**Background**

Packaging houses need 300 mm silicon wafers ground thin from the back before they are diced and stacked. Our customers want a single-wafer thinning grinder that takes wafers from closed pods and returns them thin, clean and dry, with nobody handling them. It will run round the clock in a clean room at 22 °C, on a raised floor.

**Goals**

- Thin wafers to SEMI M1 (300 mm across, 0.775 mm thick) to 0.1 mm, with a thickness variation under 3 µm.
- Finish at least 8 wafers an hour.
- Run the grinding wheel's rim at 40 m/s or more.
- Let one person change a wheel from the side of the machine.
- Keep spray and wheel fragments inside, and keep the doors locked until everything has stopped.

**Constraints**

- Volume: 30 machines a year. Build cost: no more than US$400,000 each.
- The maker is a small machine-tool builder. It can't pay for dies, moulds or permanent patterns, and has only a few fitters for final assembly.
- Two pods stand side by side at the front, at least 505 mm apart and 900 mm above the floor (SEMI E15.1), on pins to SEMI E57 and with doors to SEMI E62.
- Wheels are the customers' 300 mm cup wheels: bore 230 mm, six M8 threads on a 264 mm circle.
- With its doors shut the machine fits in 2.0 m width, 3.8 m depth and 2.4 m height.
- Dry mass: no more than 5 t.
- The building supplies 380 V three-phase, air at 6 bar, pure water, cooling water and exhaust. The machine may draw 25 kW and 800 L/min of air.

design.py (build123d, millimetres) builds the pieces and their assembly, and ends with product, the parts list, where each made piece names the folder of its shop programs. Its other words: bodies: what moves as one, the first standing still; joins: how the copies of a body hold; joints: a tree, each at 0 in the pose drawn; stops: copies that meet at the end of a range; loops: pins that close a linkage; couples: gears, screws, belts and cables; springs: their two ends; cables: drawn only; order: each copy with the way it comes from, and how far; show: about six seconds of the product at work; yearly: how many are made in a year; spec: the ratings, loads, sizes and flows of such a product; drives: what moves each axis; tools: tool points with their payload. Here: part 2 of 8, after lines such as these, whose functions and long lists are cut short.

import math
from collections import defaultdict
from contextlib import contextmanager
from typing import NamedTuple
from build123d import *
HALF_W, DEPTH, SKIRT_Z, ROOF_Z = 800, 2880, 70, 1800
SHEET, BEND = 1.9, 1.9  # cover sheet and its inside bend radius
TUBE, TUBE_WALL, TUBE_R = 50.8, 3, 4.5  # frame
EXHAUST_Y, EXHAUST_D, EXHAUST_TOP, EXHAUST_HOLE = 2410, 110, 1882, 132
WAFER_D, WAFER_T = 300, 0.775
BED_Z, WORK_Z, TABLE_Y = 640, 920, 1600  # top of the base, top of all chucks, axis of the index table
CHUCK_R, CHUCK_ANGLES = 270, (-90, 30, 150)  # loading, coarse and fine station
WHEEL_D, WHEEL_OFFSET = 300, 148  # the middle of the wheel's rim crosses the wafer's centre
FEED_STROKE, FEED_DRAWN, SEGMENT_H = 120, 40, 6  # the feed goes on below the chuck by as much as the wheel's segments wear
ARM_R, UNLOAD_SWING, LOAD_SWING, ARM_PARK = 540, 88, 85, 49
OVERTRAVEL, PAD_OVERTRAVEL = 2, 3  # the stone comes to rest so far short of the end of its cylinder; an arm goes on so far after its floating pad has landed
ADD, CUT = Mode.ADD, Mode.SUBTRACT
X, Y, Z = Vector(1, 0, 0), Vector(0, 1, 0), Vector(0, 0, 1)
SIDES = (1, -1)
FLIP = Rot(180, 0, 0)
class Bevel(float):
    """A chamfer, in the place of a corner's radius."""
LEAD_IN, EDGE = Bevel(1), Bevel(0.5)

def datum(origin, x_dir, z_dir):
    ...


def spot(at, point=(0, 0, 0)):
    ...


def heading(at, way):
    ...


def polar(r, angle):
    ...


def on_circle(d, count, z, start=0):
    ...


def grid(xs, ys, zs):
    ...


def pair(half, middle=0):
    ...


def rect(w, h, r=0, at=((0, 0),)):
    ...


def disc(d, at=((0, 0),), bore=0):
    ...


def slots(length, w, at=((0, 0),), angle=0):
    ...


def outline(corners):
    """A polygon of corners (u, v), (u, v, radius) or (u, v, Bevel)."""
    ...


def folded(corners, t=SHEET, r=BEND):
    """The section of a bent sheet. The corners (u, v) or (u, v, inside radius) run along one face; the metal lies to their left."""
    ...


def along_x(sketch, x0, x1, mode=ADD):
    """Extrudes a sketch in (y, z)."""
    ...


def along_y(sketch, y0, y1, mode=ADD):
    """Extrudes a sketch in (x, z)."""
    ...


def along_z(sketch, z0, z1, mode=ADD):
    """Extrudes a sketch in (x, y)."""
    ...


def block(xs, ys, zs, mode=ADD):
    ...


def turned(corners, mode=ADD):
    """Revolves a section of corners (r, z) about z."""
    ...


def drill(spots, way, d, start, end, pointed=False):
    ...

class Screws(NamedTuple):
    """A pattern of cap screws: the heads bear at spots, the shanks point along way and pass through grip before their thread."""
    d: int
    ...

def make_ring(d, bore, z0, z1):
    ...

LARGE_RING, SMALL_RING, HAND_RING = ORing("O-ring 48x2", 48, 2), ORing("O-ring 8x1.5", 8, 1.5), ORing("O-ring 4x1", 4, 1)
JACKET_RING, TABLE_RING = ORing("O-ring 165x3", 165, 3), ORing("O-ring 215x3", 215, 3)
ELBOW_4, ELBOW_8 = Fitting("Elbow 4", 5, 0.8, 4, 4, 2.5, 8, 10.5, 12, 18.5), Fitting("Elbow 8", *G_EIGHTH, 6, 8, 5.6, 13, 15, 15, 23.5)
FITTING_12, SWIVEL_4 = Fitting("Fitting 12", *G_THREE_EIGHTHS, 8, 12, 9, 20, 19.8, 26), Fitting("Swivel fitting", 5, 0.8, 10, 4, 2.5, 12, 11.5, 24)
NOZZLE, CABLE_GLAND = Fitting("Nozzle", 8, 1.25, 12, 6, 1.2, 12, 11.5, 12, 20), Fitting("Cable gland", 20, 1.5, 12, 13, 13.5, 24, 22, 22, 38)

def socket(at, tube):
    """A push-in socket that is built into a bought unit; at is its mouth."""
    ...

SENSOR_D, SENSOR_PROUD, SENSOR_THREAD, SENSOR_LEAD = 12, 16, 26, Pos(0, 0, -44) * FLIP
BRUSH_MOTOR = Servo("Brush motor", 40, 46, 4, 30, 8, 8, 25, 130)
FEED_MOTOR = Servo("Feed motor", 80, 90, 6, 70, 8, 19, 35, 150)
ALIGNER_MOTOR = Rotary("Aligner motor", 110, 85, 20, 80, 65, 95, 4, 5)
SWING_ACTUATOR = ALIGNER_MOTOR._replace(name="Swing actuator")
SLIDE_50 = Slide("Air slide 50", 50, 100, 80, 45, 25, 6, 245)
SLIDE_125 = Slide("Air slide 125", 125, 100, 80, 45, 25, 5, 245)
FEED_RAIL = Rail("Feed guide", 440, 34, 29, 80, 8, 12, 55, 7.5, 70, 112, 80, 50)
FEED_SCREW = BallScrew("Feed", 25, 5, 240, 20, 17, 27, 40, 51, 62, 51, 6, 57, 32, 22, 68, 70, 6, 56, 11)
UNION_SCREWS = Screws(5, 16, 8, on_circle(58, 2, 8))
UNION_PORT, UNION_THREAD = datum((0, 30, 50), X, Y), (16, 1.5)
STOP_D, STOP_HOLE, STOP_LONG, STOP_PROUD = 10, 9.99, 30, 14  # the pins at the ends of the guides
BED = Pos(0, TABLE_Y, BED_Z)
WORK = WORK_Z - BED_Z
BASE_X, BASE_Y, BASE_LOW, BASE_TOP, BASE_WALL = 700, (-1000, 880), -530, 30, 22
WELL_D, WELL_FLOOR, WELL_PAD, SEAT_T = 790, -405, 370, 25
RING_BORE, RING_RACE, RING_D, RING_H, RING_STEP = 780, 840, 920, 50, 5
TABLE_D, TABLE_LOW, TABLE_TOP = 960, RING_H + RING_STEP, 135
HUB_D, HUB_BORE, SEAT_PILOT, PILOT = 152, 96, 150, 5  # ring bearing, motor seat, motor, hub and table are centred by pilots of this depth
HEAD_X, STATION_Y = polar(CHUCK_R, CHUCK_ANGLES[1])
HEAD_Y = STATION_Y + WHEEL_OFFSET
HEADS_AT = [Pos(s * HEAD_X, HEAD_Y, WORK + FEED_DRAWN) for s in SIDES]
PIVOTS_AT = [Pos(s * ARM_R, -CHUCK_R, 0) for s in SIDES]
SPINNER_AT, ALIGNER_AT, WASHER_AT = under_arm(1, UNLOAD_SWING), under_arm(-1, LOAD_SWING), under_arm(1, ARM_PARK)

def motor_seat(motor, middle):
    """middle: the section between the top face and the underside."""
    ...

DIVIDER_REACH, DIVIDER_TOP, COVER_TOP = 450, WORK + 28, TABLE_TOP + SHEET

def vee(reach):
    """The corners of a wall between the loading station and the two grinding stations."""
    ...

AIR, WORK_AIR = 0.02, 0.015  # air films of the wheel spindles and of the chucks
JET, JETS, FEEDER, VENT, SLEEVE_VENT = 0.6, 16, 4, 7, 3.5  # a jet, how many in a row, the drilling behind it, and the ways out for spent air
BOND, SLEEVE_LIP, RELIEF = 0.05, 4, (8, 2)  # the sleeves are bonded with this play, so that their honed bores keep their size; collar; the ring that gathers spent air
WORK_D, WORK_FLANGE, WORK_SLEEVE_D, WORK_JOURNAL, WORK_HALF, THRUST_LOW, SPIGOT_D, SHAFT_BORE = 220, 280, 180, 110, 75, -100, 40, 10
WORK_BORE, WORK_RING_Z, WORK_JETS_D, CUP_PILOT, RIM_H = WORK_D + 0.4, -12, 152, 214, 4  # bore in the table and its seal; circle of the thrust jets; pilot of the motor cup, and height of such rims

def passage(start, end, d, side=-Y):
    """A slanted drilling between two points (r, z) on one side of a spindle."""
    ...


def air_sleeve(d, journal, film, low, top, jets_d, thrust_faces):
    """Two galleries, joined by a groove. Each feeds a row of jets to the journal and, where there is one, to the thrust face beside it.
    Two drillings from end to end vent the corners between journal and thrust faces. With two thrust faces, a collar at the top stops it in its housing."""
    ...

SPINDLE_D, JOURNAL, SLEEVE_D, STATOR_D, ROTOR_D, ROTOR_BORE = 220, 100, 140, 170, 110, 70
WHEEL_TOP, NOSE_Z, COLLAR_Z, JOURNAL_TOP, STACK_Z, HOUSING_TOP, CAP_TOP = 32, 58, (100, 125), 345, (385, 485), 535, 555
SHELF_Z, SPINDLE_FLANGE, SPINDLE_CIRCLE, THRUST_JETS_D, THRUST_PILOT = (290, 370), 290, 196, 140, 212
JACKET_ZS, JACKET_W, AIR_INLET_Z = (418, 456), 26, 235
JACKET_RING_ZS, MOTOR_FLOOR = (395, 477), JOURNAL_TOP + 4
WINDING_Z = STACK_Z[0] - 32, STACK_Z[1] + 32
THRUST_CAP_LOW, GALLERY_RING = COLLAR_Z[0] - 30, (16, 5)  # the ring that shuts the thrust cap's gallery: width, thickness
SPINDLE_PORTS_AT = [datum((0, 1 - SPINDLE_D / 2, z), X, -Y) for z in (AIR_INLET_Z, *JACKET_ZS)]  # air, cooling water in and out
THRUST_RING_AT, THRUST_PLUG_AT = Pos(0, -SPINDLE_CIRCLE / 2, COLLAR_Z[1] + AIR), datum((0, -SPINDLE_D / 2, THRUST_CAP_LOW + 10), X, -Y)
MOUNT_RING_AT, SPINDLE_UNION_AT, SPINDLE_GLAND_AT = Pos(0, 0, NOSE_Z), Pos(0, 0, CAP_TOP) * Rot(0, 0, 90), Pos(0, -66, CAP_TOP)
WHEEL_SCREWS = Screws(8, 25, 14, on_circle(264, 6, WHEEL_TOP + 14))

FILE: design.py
MOUNT_SCREWS = Screws(10, 30, 14, on_circle(76, 6, NOSE_Z - 14, 30), Z)
THRUST_SCREWS = Screws(8, 60, 45, on_circle(SPINDLE_CIRCLE, 6, COLLAR_Z[1] + AIR - 45), Z)
CAP_SCREWS = Screws(8, 25, 11, on_circle(SPINDLE_CIRCLE, 4, HOUSING_TOP + 11, 45))
SPINDLE_SCREWS = Screws(16, 55, 25, on_circle(256, 3, SHELF_Z[1] + 25, 90))
TILT_SCREWS = on_circle(256, 3, SHELF_Z[1] + 25, -90)
SADDLE_X, SADDLE_Y, SADDLE_Z, LUG_Z = 195, (160, 195), (210, 505), (300, 340)
CHEEK_X, CHEEK_Y, CHEEK_T = 155, -20, 16
WAY_Y, WAY_X, BLOCK_ZS = SADDLE_Y[1] + FEED_RAIL.top, 150, (250, 445)
FEED_BLOCKS_AT = [[datum((x, WAY_Y, z), Z, -Y) for z in BLOCK_ZS] for x in pair(WAY_X)]
FEED_RANGE = (-FEED_DRAWN - SEGMENT_H, FEED_STROKE - FEED_DRAWN - SEGMENT_H)
FEED_RAILS_AT = [datum((x, WAY_Y, sum(BLOCK_ZS + FEED_RANGE) / 2), Z, -Y) for x in pair(WAY_X)]
FEED_STOPS_AT = [datum((27 - WAY_X, WAY_Y, z + end + s * (FEED_RAIL.block_long + STOP_D) / 2), Z, -Y) for z, end, s in zip(BLOCK_ZS, FEED_RANGE, (-1, 1))]
CROWN_Z, CROWN_T = 605, 25  # top of the bridge, and the plate on it
KEY_WAY = 44, 10  # under the crown plate, from its front edge to the coupling's upper screw
FEED_SCREW_AT, FEED_NUT_AT = [Pos(0, WAY_Y, z) * FLIP for z in (486, LUG_Z[1])]
FEED_MOTOR_AT = datum((0, WAY_Y, CROWN_Z + CROWN_T), -X, -Z)
HANGER_SCREWS = Screws(8, 30, 15, grid(pair(56), pair(25, WAY_Y), [CROWN_Z + 15]))
CROWN_SCREWS = Screws(12, 45, CROWN_T, grid(pair(120), (WAY_Y + 35, WAY_Y + 90), [CROWN_Z + CROWN_T]))
BALANCERS_AT = [Pos(x, sum(SADDLE_Y) / 2, CROWN_Z + CROWN_T) for x in pair(90)]
BALANCER_NOSE, BALANCER_PORT = (32, 1.5), datum((0, 40, 30), X, Y)
BALANCER_ROD = SADDLE_Z[1] - CROWN_Z - CROWN_T
BRIDGE_X, BRIDGE_FACE, BRIDGE_BACK, BRIDGE_HEEL, BRIDGE_TOP = 470, HEAD_Y + WAY_Y, 745, 865, WORK + FEED_DRAWN + CROWN_Z
BRIDGE_SCREWS = Screws(20, 70, 45, grid(pair(BRIDGE_X + 35), (595, 675, 755, 830), [45]))
DOWELS, DOWEL_D, DOWEL_LONG = grid(pair(BRIDGE_X + 35), [635], [0]), 12, 70
DUCT_Z, CHANNEL_W, CHANNEL_DEEP, CHANNEL_LOW, LUG_BACK = 345, 140, 55, 550, 38
WAY_PAD, WAY_LOW, WAY_RISE = 76, 450, 5  # pads of the rails: width, lower end, height
FEED_SENSORS_AT = [datum((0, WAY_Y + CHANNEL_DEEP, z + end), X, -Y) for z, end in zip(LUG_Z, FEED_RANGE)]
SADDLE_EYE = Screws(16, 27, 0, [(0, sum(SADDLE_Y) / 2, SADDLE_Z[1])])  # for lifting
BALANCER_STUDS = Screws(12, 20, 0, [spot(at, (0, 0, BALANCER_ROD)) for at in BALANCERS_AT])
COMBS_AT = [Pos(s * BRIDGE_X, BRIDGE_BACK - 22, WORK + FEED_DRAWN) * Rot(0, 0, 90 - 90 * s) for s in SIDES]
COMB_LANE, COMB_T = 30, 20
COMB_SCREWS = Screws(6, 55, 45, grid([45], [0], (300, 540)), -X)


def bridge_section(wall):
    r, face, top = 0.4 * wall, BRIDGE_FACE + (1.4 * wall or WAY_RISE), BRIDGE_TOP - 1.4 * wall
    return outline([(face, wall, r), (BRIDGE_HEEL - wall, wall, r), (BRIDGE_HEEL - wall, 60, 20), (BRIDGE_BACK - wall, 420, 60), (BRIDGE_BACK - wall, top, r), (face, top, r)])


def arch(half):
    return outline([(-half, 0), (half, 0), (half, 335 + half, half - 1), (-half, 335 + half, half - 1)])


def bridge_casting():
    wall, channels = 25, [(x, BRIDGE_FACE) for x in pair(HEAD_X)]
    with BuildPart() as bridge:
        along_x(bridge_section(0), *pair(BRIDGE_X))
        along_x(bridge_section(wall), *pair(BRIDGE_X - wall), CUT)
        fillet(bridge.edges().filter_by(lambda e: abs(abs(e.center().X) - BRIDGE_X + wall) < 0.1), 8)
        along_y(arch(100 + wall), BRIDGE_FACE, BRIDGE_HEEL)
        block(pair(10), (BRIDGE_FACE, BRIDGE_BACK), (420, BRIDGE_TOP))  # ribs
        block(pair(BRIDGE_X), (BRIDGE_FACE, BRIDGE_BACK), (470, 490))
        along_z(rect(CHANNEL_W + 2 * wall, 2 * (CHANNEL_DEEP + wall), 30, channels), CHANNEL_LOW - wall, BRIDGE_TOP)
        along_x(bridge_section(0), *pair(BRIDGE_X), Mode.INTERSECT)
        for s in SIDES:
            block((s * (BRIDGE_X - 2), s * (BRIDGE_X + 70)), (BRIDGE_FACE + WAY_RISE, BRIDGE_HEEL), (0, BRIDGE_SCREWS.grip))
            for x in pair(WAY_X, s * HEAD_X):
                block(pair(WAY_PAD / 2, x), (BRIDGE_FACE, BRIDGE_FACE + wall), (WAY_LOW, BRIDGE_TOP))
        along_y(arch(100), BRIDGE_FACE, BRIDGE_HEEL, CUT)
        along_z(rect(CHANNEL_W, 2 * CHANNEL_DEEP, 12, channels), CHANNEL_LOW, BRIDGE_TOP, CUT)  # for the ball screws
        along_y(rect(220, 220, 50, [(x, z) for x in pair(285) for z in (240, 700)]), BRIDGE_BACK - 2 * wall, BRIDGE_HEEL, CUT)  # core holes
        along_x(disc(80, [(BRIDGE_BACK - 85, 780)]), *pair(BRIDGE_X), CUT)  # for the lifting bar
    return bridge.part


def make_bridge():
    with BuildPart() as bridge:
        add(bridge_casting())
        BRIDGE_SCREWS.clear()
        drill(DOWELS, Z, DOWEL_D, 0, BRIDGE_SCREWS.grip)
        for head, comb in zip(HEADS_AT, COMBS_AT):
            for screws in (CROWN_SCREWS, *[FEED_RAIL.screws().moved(at) for at in FEED_RAILS_AT]):
                screws.moved(head).tap()
            drill([spot(head * at) for at in FEED_STOPS_AT], Y, STOP_HOLE, 0, STOP_LONG - STOP_PROUD + 3)
            drill([spot(head * at) for at in FEED_SENSORS_AT], Y, SENSOR_D, 0, 30)
            COMB_SCREWS.moved(comb).tap()
    return bridge.part


def make_hose_comb():
    """Holds a head's hoses and its motor cable; from here to the spindle they swing with the feed."""
    hoses = (AIR_INLET_Z, *JACKET_ZS, CAP_TOP + UNION_PORT.position.Z)
    low, top, wide = hoses[0] - 15, hoses[-1] + 15, COMB_SCREWS.grip
    with BuildPart() as comb:
        along_y(outline([(0, low), (wide, low, 10), (wide, top, 10), (0, top)]), *pair(COMB_T / 2))
        drill(grid([COMB_LANE], [0], hoses), Y, 8.5, *pair(COMB_T))
        drill([(COMB_LANE, 0, CAP_TOP + CABLE_GLAND.high)], Y, CABLE_GLAND.tube + 0.5, *pair(COMB_T))
        COMB_SCREWS.clear()
    return comb.part


def saddle_casting():
    r, face = SPINDLE_FLANGE / 2, SADDLE_Y[0]
    with BuildPart() as saddle:
        along_y(rect(2 * SADDLE_X, SADDLE_Z[1] - SADDLE_Z[0], 8, [(0, sum(SADDLE_Z) / 2)]), *SADDLE_Y)
        along_z(disc(2 * r), *SHELF_Z)
        block(pair(CHEEK_X), (CHEEK_Y, face), SHELF_Z)
        fillet(saddle.edges().filter_by_position(Axis.Y, face - 0.1, face + 0.1).filter_by(Axis.X).filter_by_position(Axis.Z, SHELF_Z[0] - 1, SHELF_Z[1] + 1), 6)
        for x in pair(CHEEK_X):  # cheeks carry the shelf's moment to the carriages
            along_x(outline([(CHEEK_Y, SHELF_Z[0]), (face, SADDLE_Z[0] + 5), (face, SADDLE_Z[1] - 5), (CHEEK_Y, SHELF_Z[1] + 5)]), *pair(CHEEK_T / 2, x))
        for x in pair(100):  # gussets
            along_x(outline([(55, SHELF_Z[0]), (face, SADDLE_Z[0] + 5), (face, SHELF_Z[0])]), *pair(10, x))
        along_z(outline([(-40, SADDLE_Y[1]), (40, SADDLE_Y[1]), (40, WAY_Y + LUG_BACK, 20), (-40, WAY_Y + LUG_BACK, 20)]), *LUG_Z)
    return saddle.part


def make_saddle():
    with BuildPart() as saddle:
        add(saddle_casting())
        along_z(disc(SPINDLE_D + 2), *SADDLE_Z, CUT)
        along_z(disc(FEED_SCREW.nut_d, [(0, WAY_Y)]), *LUG_Z, CUT)
        for screws in (SPINDLE_SCREWS, SADDLE_EYE, BALANCER_STUDS, FEED_SCREW.nut_screws().moved(FEED_NUT_AT)):
            screws.tap()
        for at in sum(FEED_BLOCKS_AT, []):
            FEED_RAIL.block_screws(25).moved(at).clear(10)
    return saddle.part


def make_crown_plate():
    with BuildPart() as plate:
        along_z(rect(290, 210, 10, [(0, WAY_Y + 2)]), CROWN_Z, CROWN_Z + CROWN_T)
        drill([FEED_MOTOR_AT.position], -Z, FEED_MOTOR.spigot, 0, CROWN_T)
        block(pair(KEY_WAY[0] / 2), (0, WAY_Y), (CROWN_Z, CROWN_Z + KEY_WAY[1]), CUT)
        drill([at.position for at in BALANCERS_AT], -Z, BALANCER_NOSE[0], 0, CROWN_T)
        FEED_MOTOR.screws().moved(FEED_MOTOR_AT).tap()
        HANGER_SCREWS.clear(10)
        CROWN_SCREWS.clear()
    return plate.part


def make_bearing_hanger():
    seat = FEED_SCREW_AT.position.Z + FEED_SCREW.seat
    with BuildPart() as hanger:
        block(pair(66), pair(42, WAY_Y), (seat - 28, CROWN_Z))
        along_y(rect(92, 200, 10, [(0, seat + 100)]), *pair(42, WAY_Y), CUT)
        drill([(0, WAY_Y, seat)], -Z, FEED_SCREW.pilot, 0, 28)
        FEED_SCREW.support_screws().moved(FEED_SCREW_AT).tap()
        HANGER_SCREWS.tap()
    return hanger.part


def make_balance_cylinder_body():
    with BuildPart() as body:
        turned([(8.05, -22), (BALANCER_NOSE[0] / 2, -22, LEAD_IN), (BALANCER_NOSE[0] / 2, 0), (29, 0, LEAD_IN), (29, 175, 3), (0, 175), (0, 162), (25.05, 162), (25.05, 22), (8.05, 22)])
        block(pair(8), (26, BALANCER_PORT.position.Y), (8, 38))
        socket(BALANCER_PORT, 6)
        drill([(0, 0, 175)], -Z, 4, 0, 14)  # breather
    return body.part


def make_balance_cylinder_rod():
    piston = 24.5 - FEED_RANGE[0]
    with BuildPart() as rod:
        turned([(0, BALANCER_ROD - 20), (6, BALANCER_ROD - 20), (6, BALANCER_ROD), (8, BALANCER_ROD), (8, piston), (25, piston), (25, piston + 15), (0, piston + 15)])
    return rod.part


def make_spindle_housing():
    r, low, flange, seat, pilot = SPINDLE_D / 2, COLLAR_Z[1] + AIR, SHELF_Z[1], STATOR_D / 2, THRUST_PILOT / 2 - 0.02
    with BuildPart() as housing:
        turned([(SLEEVE_D / 2, low), (pilot, low, EDGE), (pilot, low + RIM_H + 0.2), (r, low + RIM_H + 0.2), (r, flange), (SPINDLE_FLANGE / 2, flange, LEAD_IN), (SPINDLE_FLANGE / 2, flange + 25, LEAD_IN), (r, flange + 25, 3), (r, HOUSING_TOP, EDGE),
                (seat + 1.5, HOUSING_TOP), (seat, HOUSING_TOP - 4), (seat, STACK_Z[0]), (seat - 3, STACK_Z[0]), (seat - 3, MOTOR_FLOOR), (SLEEVE_D / 2 - SLEEVE_LIP, MOTOR_FLOOR),
                (SLEEVE_D / 2 - SLEEVE_LIP, JOURNAL_TOP), (SLEEVE_D / 2, JOURNAL_TOP)])
        drill([(0, 0, MOTOR_FLOOR + 3)], -Y, 5, seat - 6, r)  # leak drain of the winding's room
        for at in SPINDLE_PORTS_AT:
            ELBOW_8.port(at, True)
            drill([at.position], Y, 6, 0, r)
        passage((SPINDLE_CIRCLE / 2, low), (SLEEVE_D / 2, low + 36), FEEDER)  # air to the thrust cap
        SPINDLE_SCREWS.clear()
        drill(TILT_SCREWS, -Z, 12, 0, 25)  # they also take the lifting eyes
        THRUST_SCREWS.tap()
        CAP_SCREWS.tap()
    return housing.part


def make_air_bearing_sleeve():
    return air_sleeve(SLEEVE_D, JOURNAL, AIR, COLLAR_Z[1] + AIR, JOURNAL_TOP, SLEEVE_D - 5, 1)


def make_spindle_shaft():
    top, tip, spigot, seat = CAP_TOP - 2, NOSE_Z - PILOT + 1, SPIGOT_D / 2 - 0.02, ROTOR_BORE / 2 + 0.02
    with BuildPart() as shaft:
        turned([(0, tip), (spigot, tip, LEAD_IN), (spigot, NOSE_Z), (55, NOSE_Z, LEAD_IN), (55, COLLAR_Z[0], 0.5), (85, COLLAR_Z[0], EDGE), (85, COLLAR_Z[1], EDGE), (JOURNAL / 2, COLLAR_Z[1], 0.5), (JOURNAL / 2, STACK_Z[0], LEAD_IN),
                (seat, STACK_Z[0]), (seat, STACK_Z[1] + 15, LEAD_IN), (15, STACK_Z[1] + 15, 3), (15, top, LEAD_IN), (0, top)])
        drill([(0, 0, top)], -Z, SHAFT_BORE, 0, top)  # grinding water
        drill([(0, 0, top)], -Z, UNION_THREAD[0], 0, 20)
        MOUNT_SCREWS.tap()
    return shaft.part


def make_thrust_cap():
    """The lower thrust face, plain, with a row of jets from a gallery below. Its air leaves by the gap round the shaft's nose, and keeps the slurry out."""
    low, face, top, feed = THRUST_CAP_LOW, COLLAR_Z[0] - AIR, COLLAR_Z[1] + AIR, THRUST_PLUG_AT.position
    r, (wide, thick), jets = SPINDLE_D / 2, GALLERY_RING, on_circle(THRUST_JETS_D, JETS, low, 180 / JETS)
    with BuildPart() as cap:
        turned([(55.3, low), (r, low, Bevel(3)), (r, top + RIM_H), (THRUST_PILOT / 2, top + RIM_H, EDGE), (THRUST_PILOT / 2, top), (86, top), (86, face), (55.3, face, LEAD_IN)])
        along_z(disc(THRUST_JETS_D + wide, bore=THRUST_JETS_D - wide), low, low + thick, CUT)
        along_z(disc(THRUST_JETS_D + 10, bore=THRUST_JETS_D - 10), low, feed.Z + 4, CUT)  # gallery
        drill(jets, Z, FEEDER, 0, face - low - 4, pointed=True)
        drill(jets, Z, JET, 0, face - low)
        SMALL_RING.groove(THRUST_RING_AT)
        drill([THRUST_RING_AT.position], -Z, 6.5, 0, top - feed.Z + 4, pointed=True)
        drill([feed], Y, 5, 0, r - THRUST_JETS_D / 2)
        drill([feed], Y, 6, 0, 8.5)
        drill([(0, 0, sum(COLLAR_Z) / 2)], Y, VENT, 0, r)  # vents the rim of the collar
        THRUST_SCREWS.clear(12)
    return cap.part


def make_gallery_ring():
    wide, thick = GALLERY_RING
    return make_ring(THRUST_JETS_D + wide - 2 * BOND, THRUST_JETS_D - wide + 2 * BOND, THRUST_CAP_LOW, THRUST_CAP_LOW + thick)


def make_spindle_cap():
    with BuildPart() as cap:
        turned([(16, HOUSING_TOP - 9), (STATOR_D / 2 - 0.03, HOUSING_TOP - 9, LEAD_IN), (STATOR_D / 2 - 0.03, HOUSING_TOP), (SPINDLE_D / 2, HOUSING_TOP), (SPINDLE_D / 2, CAP_TOP - 2), (SPINDLE_D / 2 - 2, CAP_TOP), (16, CAP_TOP)])
        drill([SPINDLE_GLAND_AT.position], -Z, CABLE_GLAND.d, 0, 24)
        drill([spot(Rot(0, 0, 180) * SPINDLE_GLAND_AT)], -Z, VENT, 0, 24)  # the journal's air leaves here, past the rotor
        CAP_SCREWS.clear(10)
        UNION_SCREWS.moved(SPINDLE_UNION_AT).tap()
    return cap.part


def make_spindle_motor_stator():
    with BuildPart() as stator:
        along_z(disc(STATOR_D + 0.08, bore=ROTOR_D + 1), *STACK_Z)
        along_z(disc(STATOR_D - 12, bore=ROTOR_D + 6), *WINDING_Z)  # end windings
        for z in JACKET_ZS:  # cooling jacket: two rings, joined on the side away from the ports
            along_z(disc(STATOR_D + 2, bore=STATOR_D - 7), *pair(JACKET_W / 2, z), CUT)
        block(pair(12), (STATOR_D / 2 - 4, STATOR_D), JACKET_ZS, CUT)
        for z in JACKET_RING_ZS:
            JACKET_RING.groove_round(STATOR_D, z)
    return stator.part


def make_wheel_mount():
    r, floor = WHEEL_D / 2, NOSE_Z - PILOT
    with BuildPart() as mount:
        turned([(0, WHEEL_TOP - 4), (114.98, WHEEL_TOP - 4, LEAD_IN), (114.98, WHEEL_TOP), (r, WHEEL_TOP, EDGE), (r, NOSE_Z, Bevel(6)), (SPIGOT_D / 2, NOSE_Z, LEAD_IN), (SPIGOT_D / 2, floor), (8, floor), (8, 38), (0, 38)])
        for angle in range(0, 360, 60):  # grinding water, thrown outward to the rim
            drill([(0, 0, 46)], Vector(*polar(1, angle), -0.5).normalized(), 4, 0, 70)
        LARGE_RING.groove(MOUNT_RING_AT)
        WHEEL_SCREWS.clear(12)
        MOUNT_SCREWS.clear(16)
    return mount.part


def make_wheel():
    r = WHEEL_D / 2
    with BuildPart() as wheel:
        turned([(115, WHEEL_TOP), (115, 16), (r - 12, SEGMENT_H), (r + 1, SEGMENT_H), (r + 1, WHEEL_TOP)])
        with BuildSketch():
            with PolarLocations(WHEEL_OFFSET, 36):
                Rectangle(3.5, 21)  # diamond segments
        extrude(amount=SEGMENT_H)
        WHEEL_SCREWS.tap()
    return wheel.part


# ---------------------------------------------------------------- grinding chamber and exhaust. Datum: as the base
PAN_X, PAN_Y, PAN_NOSE, PAN_KNEE, PAN_T = 520, 503, 250, -150, 3.04
PAN_RIM, LID_Z, LID_FRONT, LID_LAP = WORK + 40, 462, 40, 20  # the rim round the loading station catches what its chuck throws off
CURTAIN_Z, CURTAIN_REACH, HOOD_FRONT = DIVIDER_TOP + 3, 505, -257  # curtain and baffle hang over the table's dividers, and close the stations with them
PAN_HALF = [(PAN_NOSE, -PAN_Y), (PAN_X, PAN_KNEE), (PAN_X, PAN_Y)]
PAN_SCREWS = Screws(8, 25, PAN_T, [(s * x, y, PAN_T) for s in SIDES for x, y in ((200, -PAN_Y - 16), (PAN_X + 16, -10), (PAN_X + 16, 485))])  # on lugs, outside the wet
DRAIN, DRAIN_D, UPSTAND_D = (420, 410), 60.3, 928
DRAIN_WALL, DRAIN_LOW, DRAIN_THREAD, DRAIN_THREAD_LONG, DRAIN_RELIEF = 3.9, -90, (59.61, 2.309), 26, 7  # pipe 2 inch, G2
DRAIN_PORTS_AT = [Rot(0, 0, a) * datum((48, 0, -190), Y, X) for a in (-75, -35, 50)]  # from basin, cup and separator
FLAG_X, FLAG_IN, FLAG_DOWN, SENSOR_NUT, WIPER_T = 150, 16, 10, 6, 2
WIPERS_AT = [Pos(s * HEAD_X, HEAD_Y, LID_Z + SHEET) for s in SIDES]
LIDS_AT = [Pos(0, 0, LID_Z + SHEET), Pos(0, 0, LID_Z + 2 * SHEET) * Rot(0, 180, 0)]  # the left one is turned over
HATCH_SENSORS_AT = [Pos(s * (PAN_X - FLAG_IN), HEAD_Y + FLAG_X, LID_Z - SENSOR_NUT) * FLIP for s in SIDES]
HATCH_Y, HATCH_W, HATCH_Z = HEAD_Y, 360, (WORK + 15, LID_Z - 14)
HATCH_H = HATCH_Z[1] - HATCH_Z[0]
HATCH_LATCH_AT = Pos(72, HATCH_H + 7.5, 0)
GAUGES_AT = [datum((s * (PAN_X - SHEET), STATION_Y - 80, WORK + 40), -s * X, Z) for s in SIDES]
GAUGE_SCREWS = Screws(5, 10, SHEET, grid([-SHEET], pair(15), [0]), X)
GAUGE_PIVOT, GAUGE_GLAND = 50, 16
GAUGE_LIFT, GAUGE_ON_WAFER, GAUGE_DOWN = 14, 15.4, 16.2  # degrees; lifted, the tips clear the dividers; they can follow the work to 1 below the chuck
GAUGE_PORT, GAUGE_LEAD = [datum((-10, y, 0), Y, -X) for y in pair(3.5)]
GAUGE_WAYS = [spot(at, (-55, 0, 0)) for at in GAUGES_AT]
DUCT_SCREWS = Screws(6, 16, SHEET, [(x, PAN_Y - SHEET, DUCT_Z + z) for x, z, _ in on_circle(136, 4, 0, 45)], Y)
RISER_AT = Pos(0, EXHAUST_Y, BED_Z + DUCT_Z)
TAP_AT, TAP_D, TAP_LONG = datum((EXHAUST_D / 2, 0, 660), Y, X), 8, 16  # on the riser, for the exhaust dial
HOOD_EAR, ROOF_EAR = (-80, 20), (470, 496)  # folded down over the walls, from y to y
HOOD_SCREWS, CHAMBER_ROOF_SCREWS = [[Screws(4, 6, SHEET, [(s * (PAN_X + SHEET), sum(ear) / 2, LID_Z - 12)], -s * X) for s in SIDES] for ear in (HOOD_EAR, ROOF_EAR)]
LID_SCREWS = [Screws(4, 6, SHEET, grid((s * 330, s * 490), [LID_FRONT + LID_LAP / 2], [LID_Z + 2 * SHEET])) for s in SIDES]
DRIP_X, DRIP_LOW, DRIP_H, DRIP_COLLAR = 535, SKIRT_Z + 5 - BED_Z, 25, 100  # the tray under the base; the drain leaves through its collar
DRIP_SCREWS = [Screws(6, 12, SHEET, grid(pair(340), [y - s * SHEET], [BASE_LOW + 20]), s * Y) for s, y in zip(SIDES, BASE_Y)]
LEAK_SENSOR_AT, LEAK_SENSOR_H = Pos(-45, BASE_Y[1] - 50, DRIP_LOW + SHEET), 14


def make_chamber_floor():
    with BuildPart() as floor:
        with BuildSketch():
            Polygon(*PAN_HALF, *[(-x, y) for x, y in PAN_HALF[::-1]], align=None)
            offset(amount=4)  # land for the weld
            with Locations(*[p[:2] for p in PAN_SCREWS.spots]):
                RectangleRounded(32, 32, 4)
        extrude(amount=PAN_T)
        along_z(disc(UPSTAND_D), 0, PAN_T, CUT)
        along_z(disc(DRAIN_D + 0.2, [DRAIN]), 0, PAN_T, CUT)
        PAN_SCREWS.clear()
    return floor.part


def make_chamber_upstand():
    return make_ring(UPSTAND_D + 2 * SHEET, UPSTAND_D, PAN_T, RING_H - 2)


def make_drain_stub():
    r, nose, shoulder = DRAIN_D / 2, DRAIN_THREAD[0] / 2, DRAIN_LOW + DRAIN_THREAD_LONG + 6
    with BuildPart() as stub:
        turned([(r - DRAIN_WALL, DRAIN_LOW), (nose, DRAIN_LOW, Bevel(1.5)), (nose, shoulder), (r, shoulder + 1), (r, PAN_T), (r - DRAIN_WALL, PAN_T)])
    return stub.part


def make_drain_header():
    """Screws up against the end of the stub, with thread tape, and gathers the small drains; the building's hose of 63 bore goes on its spigot."""
    top, low, r, relief = DRAIN_LOW + DRAIN_THREAD_LONG, -255, DRAIN_THREAD[0] / 2, DRAIN_LOW + DRAIN_RELIEF
    with BuildPart() as header:
        turned([(26, low), (31.5, low, Bevel(2)), (31.5, low + 40, 2), (50, low + 40, LEAD_IN), (50, top, LEAD_IN), (r, top), (r, relief), (r + 0.5, relief), (r + 0.5, DRAIN_LOW), (26, DRAIN_LOW)])
        for at in DRAIN_PORTS_AT:
            FITTING_12.port(at, True)
            drill([at.position], heading(at, -Z), 12, 0, 30)
    return header.part


def make_chamber_wall_right():
    nose, knee = (Vector(*corner) for corner in PAN_HALF[:2])
    edge, inward = nose + (knee - nose) * ((HOOD_FRONT - nose.Y) / (knee.Y - nose.Y)), Z.cross(knee - nose).normalized()
    with BuildPart() as wall:
        along_z(folded([(0, -PAN_Y), *PAN_HALF, (0, PAN_Y)]), PAN_T, LID_Z)
        along_z(outline([(0, -PAN_Y), (PAN_X, -PAN_Y), *[tuple(edge + inward * far)[:2] for far in pair(20)], (0, HOOD_FRONT)]), PAN_RIM, LID_Z, CUT)  # lower in front, where the arms pass
        block((PAN_X - SHEET, PAN_X), (LID_FRONT + LID_LAP + 0.5, HEAD_Y - 0.5), (LID_Z, LID_Z + SHEET))  # up to the lid, between hood and roof
        along_x(rect(HATCH_W + 2, HATCH_H + 2, 6, [(HATCH_Y, sum(HATCH_Z) / 2)]), PAN_X - SHEET, PAN_X, CUT)
        along_y(disc(EXHAUST_D - 10, [(0, DUCT_Z)]), PAN_Y - SHEET, PAN_Y, CUT)
        for start, end in (HOOD_EAR, ROOF_EAR):
            block((PAN_X - SHEET, PAN_X), (start - 1, end + 1), (LID_Z - 2.5, LID_Z), CUT)  # room for the bend of an ear
        GAUGE_SCREWS.moved(GAUGES_AT[0]).clear()
        drill([GAUGES_AT[0].position], X, GAUGE_GLAND, 0, SHEET)
        DUCT_SCREWS.clear()
        HOOD_SCREWS[0].tap()
        CHAMBER_ROOF_SCREWS[0].tap()
    return wall.part


def make_chamber_wall_left():
    with BuildPart() as wall:
        mirror(make_chamber_wall_right(), Plane.YZ)
    return wall.part


def ears(span, screws):
    """On a sheet that lies on the walls."""
    top, edge = LID_Z + SHEET, PAN_X + SHEET
    for s in SIDES:
        block((s * (PAN_X - 4), s * PAN_X), (span[0] - 2, span[1] + 2), (LID_Z, top), CUT)
    along_y(folded([(edge, top - 24), (edge, top), (-edge, top), (-edge, top - 24)]), *span)
    for screw in screws:
        screw.clear()


def make_chamber_roof():
    with BuildPart() as roof:
        block(pair(PAN_X), (HEAD_Y, PAN_Y - 0.5), (LID_Z, LID_Z + SHEET))
        ears(ROOF_EAR, CHAMBER_ROOF_SCREWS)
        drill([at.position for at in WIPERS_AT], -Z, SPINDLE_D + 4, 0, SHEET)
        drill([at.position for at in HATCH_SENSORS_AT], Z, SENSOR_D + 0.5, 0, SENSOR_NUT + SHEET)
    return roof.part


def make_chamber_baffle():
    """Between the coarse and the fine station; it parts the mouth of the exhaust between them."""
    with BuildPart() as baffle:
        end, leg, low = PAN_Y - SHEET - 1, DIVIDER_REACH + 4, TABLE_TOP + 3
        along_x(outline([(3, LID_Z), (3, CURTAIN_Z), (leg, CURTAIN_Z, 1), (leg, low), (end, low), (end, LID_Z)]), *pair(SHEET / 2))
    return baffle.part


def make_chamber_hood():
    """Over the front of both grinding stations; the lids lie on its rear edge and its tongue."""
    rear, (tip, front) = LID_FRONT + LID_LAP, vee(CURTAIN_REACH + 4)[2]
    half = [(tip, front - 3), (PAN_X, PAN_KNEE), (PAN_X, rear), (30, rear, 10), (30, HEAD_Y - 0.5)]
    with BuildPart() as hood:
        along_z(outline([(0, -3, 4), *half, *[(-c[0], *c[1:]) for c in half[::-1]]]), LID_Z, LID_Z + SHEET)
        ears(HOOD_EAR, HOOD_SCREWS)
        for screws in LID_SCREWS:
            screws.tap()
    return hood.part


def make_chamber_curtain():
    with BuildPart() as curtain:
        along_z(folded(vee(CURTAIN_REACH)), TABLE_TOP + 3, LID_Z)
        along_z(folded(vee(DIVIDER_REACH + 4)), TABLE_TOP, CURTAIN_Z, CUT)
    return curtain.part


def make_spindle_wiper():
    """One lies on the roof and one on the lid; together they close round a spindle. Origin: its axis."""
    with BuildPart() as wiper:
        along_z(outline([(-135, 0.5), (135, 0.5), (135, 135, 60), (-135, 135, 60)]), 0, WIPER_T)
        along_z(disc(SPINDLE_D - 1), 0, WIPER_T, CUT)
    return wiper.part


def make_chamber_lid():
    """One for each station. For cleaning it slides forward off the spindle, and out by the side door."""
    with BuildPart() as lid:
        block((1, PAN_X), (LID_FRONT, HEAD_Y), (0, SHEET))
        along_z(disc(SPINDLE_D + 4, [(HEAD_X, HEAD_Y)]), 0, SHEET, CUT)
        LID_SCREWS[0].moved(LIDS_AT[0].inverse()).clear()
    return lid.part


def make_wheel_door():
    """Origin, of its seal too: the middle of its lower edge, on the outer face."""
    with BuildPart() as door:
        along_z(rect(HATCH_W, HATCH_H - 0.5, 5, [(0, HATCH_H / 2 + 0.25)]), -SHEET, 0)
        block(pair(42), (HATCH_H - 6, HATCH_H), (-SHEET, 0), CUT)
        along_x(folded([(HATCH_H - 10, -SHEET), (HATCH_H - 1, -SHEET), (HATCH_H - 1, 18)]), -40, 40)  # finger tab
    return door.part


def make_door_flag():
    """What the sensor of a wheel door sees."""
    with BuildPart() as flag:
        block(pair(12), (-SHEET, 0), (-FLAG_IN - 8, -SHEET))
    return flag.part


def make_hatch_seal():
    """A frame inside the wall; the door presses its bead."""
    def opening(more):
        return rect(HATCH_W + 2 * more, HATCH_H + 2 * more, 4, [(0, HATCH_H / 2)])

    with BuildPart() as seal:
        along_z(opening(10), -SHEET - 3, -SHEET)
        along_z(opening(-3.5), -SHEET, 0.6 - SHEET)
        along_z(opening(-7), -SHEET - 3, 0, CUT)
    return seal.part


def make_hatch_latch_base():
    with BuildPart() as base:
        along_z(rect(24, 10, 2), 0, 2)
        turned([(0, 2), (2.5, 2), (2.5, 6.1), (4.5, 6.1), (4.5, 8, EDGE), (0, 8)])
    return base.part


def make_hatch_latch_bar():
    with BuildPart() as bar:
        along_z(slots(34, 12, [(0, -11)], 90), 2.05, 6.05)
        with Locations((0, -22, 2.05)):  # its nose rides up on the door at 23 degrees, and squeezes the seal
            Cone(1, 5.8, 2.03, align=(Align.CENTER, Align.CENTER, Align.MAX))
        block(pair(1.5), (-26, -8), (6, 18))  # wing
        along_z(disc(5.1), 0, 8, CUT)
    return bar.part


def make_drip_tray():
    """Its corners are welded shut."""
    (front, rear), r, top = BASE_Y, SHEET + BEND, DRIP_LOW + DRIP_H
    with BuildPart() as pan:
        along_x(folded([(front - SHEET, BASE_LOW + 32), (front - SHEET, DRIP_LOW), (rear + SHEET, DRIP_LOW), (rear + SHEET, BASE_LOW + 32)]), *pair(DRIP_X - r))
        along_y(folded([(-DRIP_X, top), (-DRIP_X, DRIP_LOW), (DRIP_X, DRIP_LOW), (DRIP_X, top)]), front + BEND, rear - BEND)
        along_y(rect(640, 100, 5, [(0, top + 50)]), front - SHEET, rear + SHEET, CUT)  # for the lines to the chucks
        along_z(disc(DRIP_COLLAR, [DRAIN]), DRIP_LOW, top, CUT)
        for screws in DRIP_SCREWS:
            screws.clear()
    return pan.part


def make_drip_collar():
    return make_ring(DRIP_COLLAR + 2 * SHEET, DRIP_COLLAR, DRIP_LOW + SHEET, DRIP_LOW + DRIP_H)


def make_gauge_head():
    with BuildPart() as head:
        along_x(rect(56, 50, 6), 0, GAUGE_PIVOT + 15)
        along_x(disc(GAUGE_GLAND - 0.4), GAUGE_PORT.position.X, 0)  # takes air and cable through the wall
        along_y(disc(8.1, [(GAUGE_PIVOT, 0)]), -28, 28, CUT)
        GAUGE_SCREWS.tap()
        socket(GAUGE_PORT, 4)
    return head.part


def make_gauge_fingers():
    """One tip reads the wafer, the other the rim of the chuck."""
    reach = PAN_X - SHEET - HEAD_X - 104
    with BuildPart() as fingers:
        along_y(disc(8, [(GAUGE_PIVOT, 0)]), -34, 34)
        for y in pair(31.1):
            block((GAUGE_PIVOT - 6, reach + 4), pair(3, y), pair(5))
            along_z(disc(3, [(reach, y)]), -36, 0)
    return fingers.part


def make_duct_flange():
    with BuildPart() as flange:
        along_y(disc(160, [(0, DUCT_Z)], EXHAUST_D + 0.2), PAN_Y, PAN_Y + 15)
        DUCT_SCREWS.tap(15)
    return flange.part


def mitred_pipe(long):
    """Along z from its mitre, whose long side lies at +y."""
    with BuildPart() as pipe:
        along_z(disc(EXHAUST_D, bore=EXHAUST_D - 10), -EXHAUST_D, long)
        split(bisect_by=Plane((0, 0, 0), z_dir=(0, 1, 1)))
    return pipe.part


def make_exhaust_branch():
    return mitred_pipe(EXHAUST_Y - TABLE_Y - PAN_Y)


def make_exhaust_riser():
    with BuildPart() as riser:
        add(mitred_pipe(EXHAUST_TOP - BED_Z - DUCT_Z))
        drill([TAP_AT.position], -X, TAP_D, 0, 10)
    return riser.part


def make_pressure_tap():
    with BuildPart() as tap:
        turned([(1.25, -5), (TAP_D / 2 - 0.03, -5, EDGE), (TAP_D / 2 - 0.03, 0), (6, 0), (6, TAP_LONG, LEAD_IN), (1.25, TAP_LONG)])
        socket(Pos(0, 0, TAP_LONG), 4)
    return tap.part


# ================================================================ transfer arms. Datum: the swing axis on the top of the base, the arm along x
ARMS_AT = {name: BED * pivot * Rot(0, 0, 90 + s * (90 + ARM_PARK)) for name, s, pivot in zip(("unload arm", "load arm"), SIDES, PIVOTS_AT)}
SWING_AT = Pos(0, 0, SEAT_T)
SWING_CASES_AT = [pivot * SWING_AT * Rot(0, 0, 180) for pivot in PIVOTS_AT]
SWING_WAYS = [Vector(s * 440, -CHUCK_R - 100, 0) for s in SIDES]
MAST_FOOT = SEAT_T + SWING_ACTUATOR.high
ARM_T, ARM_LEG, ARM_TIP = 19.05, 40, 18
ARM_SLIDE_AT = datum((0, -ARM_T / 2 - SLIDE_50.high, MAST_FOOT + 125), Z, Y)
PAD_D, PAD_T, PAD_POROUS, PAD_POROUS_T = 290, 20, 270, 4
PAD_AT = Pos(ARM_R, 0, WORK + SLIDE_50.stroke - PAD_OVERTRAVEL)
GUIDE_D, GUIDE_LONG, PAD_FLOAT = 6, 30, 6  # the pad hangs on three shoulder screws (ISO 7379); it can rise so far, and levels itself on the work
PAD_GUIDES = Screws(5, 9.5, 0, on_circle(80, 3, PAD_T, 90))
SPIDER_D, SPIDER_T, SPIDER_TOP = 100, 10, PAD_T + GUIDE_LONG
SPIDER_SCREWS = Screws(5, 20, 12, grid(pair(22), [0], [SPIDER_TOP + 12]))
SPRING_D, SPRING_WIRE, SPRING_FREE, SPRING_TURNS, SPRING_ZS = 20, 1.2, 35, 5, (PAD_T - 2, PAD_T + 18)  # with the pad's weight it lays 40 N on the wafer
ARM_LOW = PAD_AT.position.Z + SPIDER_TOP
PAD_PORT_AT, ARM_OUTLET_AT, ARM_PORT_AT = Pos(-62, 0, PAD_T), datum((ARM_R - 144, 0, ARM_LOW), -X, -Z), datum((-ARM_LEG, 0, ARM_LOW + 12), Y, -X)


def make_motor_seat():
    return motor_seat(ALIGNER_MOTOR, [(ALIGNER_MOTOR.bore / 2, z, LEAD_IN) for z in (SEAT_T, 0)])


def make_arm_mast():
    face, foot, top = ARM_SLIDE_AT.position.Y, MAST_FOOT + 10, ARM_SLIDE_AT.position.Z + SLIDE_50.long / 2
    with BuildPart() as mast:
        along_x(outline([(face - 14, MAST_FOOT), (32, MAST_FOOT), (32, foot), (face, foot, 10), (face, top), (face - 14, top)]), *pair(SLIDE_50.wide / 2))
        drill([(0, 0, foot)], -Z, SWING_ACTUATOR.bore, 0, 10)
        SWING_ACTUATOR.face_screws(10).moved(SWING_AT).clear()
        SLIDE_50.base_screws().moved(ARM_SLIDE_AT).tap(14)
    return mast.part

def make_transfer_arm():
    tip, outlet = ARM_R + 30, ARM_OUTLET_AT.position
    root, top = ARM_SLIDE_AT.position.Z + SLIDE_50.stroke / 2 - 30, ARM_LOW + ARM_TIP
    with BuildPart() as arm:
        along_y(outline([(-ARM_LEG, root, 5), (ARM_LEG, root, 5), (ARM_LEG, ARM_LOW, 30), (tip, ARM_LOW), (tip, top, 3), (outlet.X - 16, top), (-ARM_LEG, ARM_LOW + 40, 15)]), *pair(ARM_T / 2))
        SLIDE_50.table_screws(ARM_T, SLIDE_50.stroke).moved(ARM_SLIDE_AT).clear()
        SPIDER_SCREWS.moved(PAD_AT).clear(ARM_TIP)
        for at in (ARM_PORT_AT, ARM_OUTLET_AT):
            ELBOW_4.port(at)
        drill([ARM_PORT_AT.position], X, 4, 0, ARM_LEG + outlet.X + 4)  # vacuum runs inside the arm
        drill([outlet], Z, 3.5, 0, 12)
    return arm.part


def make_pad_spider():
    """Guides the pad and seats its spring; the boss is the pad's upper stop."""
    r, seat, low, nose = SPIDER_D / 2, SPRING_D / 2 + 0.5, SPIDER_TOP - SPIDER_T, PAD_T + PAD_FLOAT
    with BuildPart() as spider:
        turned([(0, SPRING_ZS[1]), (seat, SPRING_ZS[1]), (seat, nose), (15, nose, EDGE), (15, low, 1), (r, low, EDGE), (r, SPIDER_TOP, EDGE), (0, SPIDER_TOP)])
        drill(PAD_GUIDES.spots, Z, GUIDE_D + 0.2, 0, GUIDE_LONG)
        SPIDER_SCREWS.tap(SPIDER_T)
    return spider.part


def make_shoulder_screw():
    r, top = PAD_GUIDES.d / 2, GUIDE_LONG + 4.5
    with BuildPart() as screw:
        turned([(0, -PAD_GUIDES.length), (r, -PAD_GUIDES.length, EDGE), (r, -2.4), (1.9, -2.4), (1.9, 0), (GUIDE_D / 2, 0), (GUIDE_D / 2, GUIDE_LONG), (5, GUIDE_LONG), (5, top, EDGE), (0, top)])
        with BuildSketch(Plane.XY.offset(top)):
            RegularPolygon(1.5, 6, major_radius=False)
        extrude(amount=-2.5, mode=CUT)
    return screw.part


def make_pad_spring():
    low, top = SPRING_ZS
    with BuildPart() as spring:
        with BuildLine():
            coil = Helix((top - low) / SPRING_TURNS, top - low, (SPRING_D - SPRING_WIRE) / 2, (0, 0, low))
        with BuildSketch(Plane(coil @ 0, z_dir=coil % 0)):
            Circle(SPRING_WIRE / 2)
        sweep(path=coil, is_frenet=True)
        block(pair(SPRING_D), pair(SPRING_D), SPRING_ZS, Mode.INTERSECT)  # ground ends
    return spring.part


def vacuum_grooves(rings, z0, z1):
    """Rings, joined by a cross. The lands between them carry what the vacuum draws on."""
    for d in rings:
        along_z(disc(d + 3, bore=d - 3), z0, z1, CUT)
    for angle in pair(45):
        along_z(slots(rings[-1] + 1, 3.2, angle=angle), z0, z1, CUT)


def make_pad_holder():
    r, seat = PAD_POROUS / 2, SPRING_D / 2 + 0.5
    with BuildPart() as pad:
        turned([(0, PAD_POROUS_T), (r + 0.1, PAD_POROUS_T), (r + 0.1, 0), (PAD_D / 2, 0, EDGE), (PAD_D / 2, 8), (75, PAD_T), (seat, PAD_T), (seat, SPRING_ZS[0]), (0, SPRING_ZS[0])])
        vacuum_grooves((56, -2 * PAD_PORT_AT.position.X, 188, 250), PAD_POROUS_T, PAD_POROUS_T + 1)
        ELBOW_4.port(PAD_PORT_AT)
        drill([PAD_PORT_AT.position], -Z, 3.5, 0, PAD_T)
        PAD_GUIDES.tap()
    return pad.part


def make_pad_plate():
    return make_ring(PAD_POROUS, 0, 0, PAD_POROUS_T)


# ---------------------------------------------------------------- aligner, wafer brush, chuck cleaner. Datum: each one's axis on the top of the base; for the cleaner, the table's axis
PILLAR_H, BASIN_FLOOR, DISC_D, DISC_FACE, DISC_SET_Z = 225, 10, 150, 54, 19
BASIN_D, BASIN_WALL, BASIN_RIM, WASHER_T, BRUSH_SQUEEZE = 340, 6, WORK + 38, 1.6, 1  # pad and wafer go down inside the basin
BAR_BRUSH = WAFER_D + 4, 40  # it sweeps the whole underside of the wafer
BASIN_SCREWS = Screws(6, 20, BASIN_FLOOR + WASHER_T, grid(pair(60), [0], [PILLAR_H + BASIN_FLOOR + WASHER_T]))
BASIN_DRAIN_AT, BASIN_NOZZLE_AT = Pos(0, -75, PILLAR_H) * FLIP, Pos(-86, 0, PILLAR_H) * FLIP
BASIN_MOTOR_AT, BASIN_PLUG_AT = Pos(0, 0, PILLAR_H) * Rot(0, 0, -90), datum((0, -BASIN_D / 2, PILLAR_H + DISC_SET_Z), X, -Y)
BASIN_WAYS = [BASIN_DRAIN_AT.position, spot(BASIN_NOZZLE_AT * NOZZLE.mouth, (0, 0, 100)), Vector(30, 0, 0)]
ALIGNER_MOTOR_AT, ALIGNER_WAYS = SWING_AT * Rot(0, 0, -90), [Vector(105, 0, 0), Vector(-140, 0, 0)]  # motor, notch sensor
PILLARS_AT = [ALIGNER_AT * Pos(-WAFER_D / 2 - 25, 0, 0)] + [WASHER_AT * Pos(x, 0, 0) for x, _, _ in BASIN_SCREWS.spots]
SENSOR_SCREW = Screws(6, 20, 10, [(0, 0, PILLAR_H + 10)])
PILLAR_D, PILLAR_STUDS = 22.225, Screws(10, 16, 0, [at.position for at in PILLARS_AT])
PEDESTAL_PORT_AT = Pos(0, 0, MAST_FOOT) * FLIP
GANTRY_X, GANTRY_Y, GANTRY_Z = 590, -105, 520
GANTRY_AT = [Pos(x, GANTRY_Y, 0) for x in pair(GANTRY_X)]
GANTRY_SCREWS = Screws(8, 25, 12.7, grid([0], pair(40), [12.7]))
CLEANER_Z = WORK + SLIDE_125.stroke - OVERTRAVEL + DISC_FACE
CLEANER_SLIDE_AT = datum((0, GANTRY_Y - TUBE / 2 - 12.7, CLEANER_Z + 70), -Z, -Y)
CLEANER_MOTORS_AT = [Pos(x, -CHUCK_R - 10, CLEANER_Z) * FLIP for x in pair(DISC_D / 2 + 1)]
BRACKET_T, RINSE_AT = 9.53, Pos(0, 40 - CHUCK_R, CLEANER_Z) * Rot(0, 0, -90)
GANTRY_WAYS = [Vector(s * (GANTRY_X + 56), GANTRY_Y - 29, 0) for s in SIDES]


def make_aligner_pedestal():
    with BuildPart() as pedestal:
        turned([(0, MAST_FOOT), (40, MAST_FOOT), (40, MAST_FOOT + 10), (18, MAST_FOOT + 10, 4), (18, WORK - 32, 4), (40, WORK - 8), (40, WORK, EDGE), (0, WORK)])
        vacuum_grooves((42, 68), WORK - 1, WORK)
        drill([(0, 0, WORK)], -Z, 20, 0, WORK - MAST_FOOT - 22)  # vacuum
        drill([PEDESTAL_PORT_AT.position], Z, 3.5, 0, 25)
        SWIVEL_4.port(PEDESTAL_PORT_AT)
        ALIGNER_MOTOR.face_screws(10).moved(SWING_AT).clear()
    return pedestal.part


def make_pillar():
    r, stud = PILLAR_D / 2, PILLAR_STUDS
    with BuildPart() as pillar:
        turned([(0, -stud.length), (stud.d / 2, -stud.length, LEAD_IN), (stud.d / 2, -3), (3.85, -3), (3.85, 0), (r, 0, EDGE), (r, PILLAR_H, EDGE), (0, PILLAR_H)])
        along_z(rect(4, 22, at=[(x, 0) for x in pair(11.5)]), 20, 40, CUT)  # spanner flats
        SENSOR_SCREW.tap()
    return pillar.part


def make_notch_sensor():
    with BuildPart() as sensor:
        along_y(outline([(-12, PILLAR_H), (45, PILLAR_H), (45, WORK - 10), (10, WORK - 10), (10, PILLAR_H + 10), (-12, PILLAR_H + 10)]), *pair(12))
        SENSOR_SCREW.clear()
    return sensor.part


def make_brush_basin():
    floor, r = PILLAR_H + BASIN_FLOOR, BASIN_D / 2
    with BuildPart() as basin:
        turned([(15, PILLAR_H), (r, PILLAR_H, LEAD_IN), (r, BASIN_RIM), (r - BASIN_WALL, BASIN_RIM), (r - BASIN_WALL, floor), (30, floor), (30, floor + 4), (15, floor + 4)])
        for at, d in ((BASIN_DRAIN_AT, FITTING_12.d), (BASIN_NOZZLE_AT, NOZZLE.d), (BASIN_PLUG_AT, 8)):  # the plug shuts the way for the key
            drill([at.position], heading(at, -Z), d, 0, BASIN_FLOOR)
        BRUSH_MOTOR.screws().moved(BASIN_MOTOR_AT).tap()
        BASIN_SCREWS.clear()
    return basin.part


def make_scrub_disc():
    """Carries a brush or the stone. Origin: the motor's flange."""
    with BuildPart() as plate:
        turned([(0, 12), (12, 12, EDGE), (12, 32, 3), (DISC_D / 2, 36), (DISC_D / 2, 42), (0, 42)])
        drill([(0, 0, 12)], Z, BRUSH_MOTOR.shaft + 0.02, 0, 16)
        drill([(0, 0, DISC_SET_Z)], X, 4, 0, 12)
    return plate.part


def make_wafer_brush():
    with BuildPart() as brush:
        along_z(slots(*BAR_BRUSH), DISC_FACE - 12, DISC_FACE + BRUSH_SQUEEZE)
    return brush.part


def make_gantry_foot():
    with BuildPart() as foot:
        along_z(rect(76, 104, 8), 0, GANTRY_SCREWS.grip)
        drill([(0, 0, 0)], Z, 20, 0, GANTRY_SCREWS.grip)  # vents the post
        GANTRY_SCREWS.clear()
    return foot.part


def tube_section():
    with BuildSketch() as section:
        RectangleRounded(TUBE, TUBE, TUBE_R)
        RectangleRounded(TUBE - 2 * TUBE_WALL, TUBE - 2 * TUBE_WALL, TUBE_R - TUBE_WALL, mode=CUT)
    return section.sketch


def make_gantry_post():
    with BuildPart() as post:
        along_z(tube_section(), GANTRY_SCREWS.grip, GANTRY_Z - TUBE / 2)
    return post.part


def make_gantry_beam():
    with BuildPart() as beam:
        along_x(tube_section(), *pair(GANTRY_X + 30))
    return beam.part


def make_gantry_plate():
    _, y, z = CLEANER_SLIDE_AT.position
    with BuildPart() as plate:
        along_y(rect(90, SLIDE_125.long + 6, 5, [(0, z)]), y, y + 12.7)
        SLIDE_125.base_screws().moved(CLEANER_SLIDE_AT).tap(12.7)
    return plate.part


def make_cleaner_bracket():
    back, t = CLEANER_SLIDE_AT.position.Y - SLIDE_125.high, BRACKET_T
    with BuildPart() as bracket:
        along_x(folded([(-CHUCK_R - 40, CLEANER_Z - t), (back, CLEANER_Z - t), (back, CLEANER_Z + 165)], t, 15), *pair(105))
        SLIDE_125.table_screws(t, 0).moved(CLEANER_SLIDE_AT).clear()
        drill([at.position for at in CLEANER_MOTORS_AT], -Z, BRUSH_MOTOR.spigot, 0, t)
        for at in CLEANER_MOTORS_AT:
            BRUSH_MOTOR.screws().moved(at).tap(t)
        drill([RINSE_AT.position], -Z, NOZZLE.d, 0, t)
    return bracket.part


# ---------------------------------------------------------------- spin cleaner. Datum: its axis on the top of the base
SPINNER_SCREWS = Screws(8, 30, 15, on_circle(134, 4, 15, 45))
SPIN_BEARINGS, SPIN_NECK, SPIN_HUB_Z, SPIN_SET_Z, SPIN_PORT_Z = (80, 150), 162, 225, 240, 176
GLAND_SCREWS = Screws(5, 35, 28, on_circle(64, 3, SPIN_NECK + 28, 60))
CUP_D, CUP_Z = 370, 140
CUP_SLIDE_AT = datum((0, 250, 122), Z, -Y)
CUP_POST_SCREWS = Screws(8, 25, 12, grid(pair(25), [285], [12]))
CUP_ARM_SCREWS = Screws(6, 25, 12, grid(pair(25), (110, 160), [CUP_Z - 12]), Z)
NOZZLE_AIMS = ((50, 10), (125, 16), (110, 10))  # place on the cup, and dip: with the cup up, two rinse the wafer's centre and half radius, and the third blows at its centre
NOZZLES_AT = [Rot(0, 0, a) * Pos(CUP_D / 2 - 2.5, 0, WORK - 37) * Rot(0, -dip, 0) * datum((0, 0, 0), -Y, X) for a, dip in NOZZLE_AIMS]
CUP_DRAIN_AT = Pos(125, 0, CUP_Z) * FLIP
SPIN_VACUUM_AT, GLAND_RING_AT = datum((39, 0, 120), Z, X), Pos(32, 0, SPIN_NECK)
SPIN_RING_AT = Pos(0, 0, WORK - 22)
SPIN_COUPLING, SPIN_COUPLING_AT = (40, 44), Pos(0, 0, 12)
LIP_SEAL_D, LIP_SEAL_T, GLAND_TOP = 37, 5, SPIN_NECK + GLAND_SCREWS.grip
LIP_SEALS_AT = [Pos(0, 0, SPIN_NECK + 1) * FLIP, Pos(0, 0, GLAND_TOP)]
SPINNER_WAYS = [spot(SPIN_VACUUM_AT * ELBOW_4.mouth, (0, 0, 65)), CUP_DRAIN_AT.position, Vector(90, 205, 0), *[spot(at * NOZZLE.mouth, (0, 0, 20)) for at in NOZZLES_AT]]
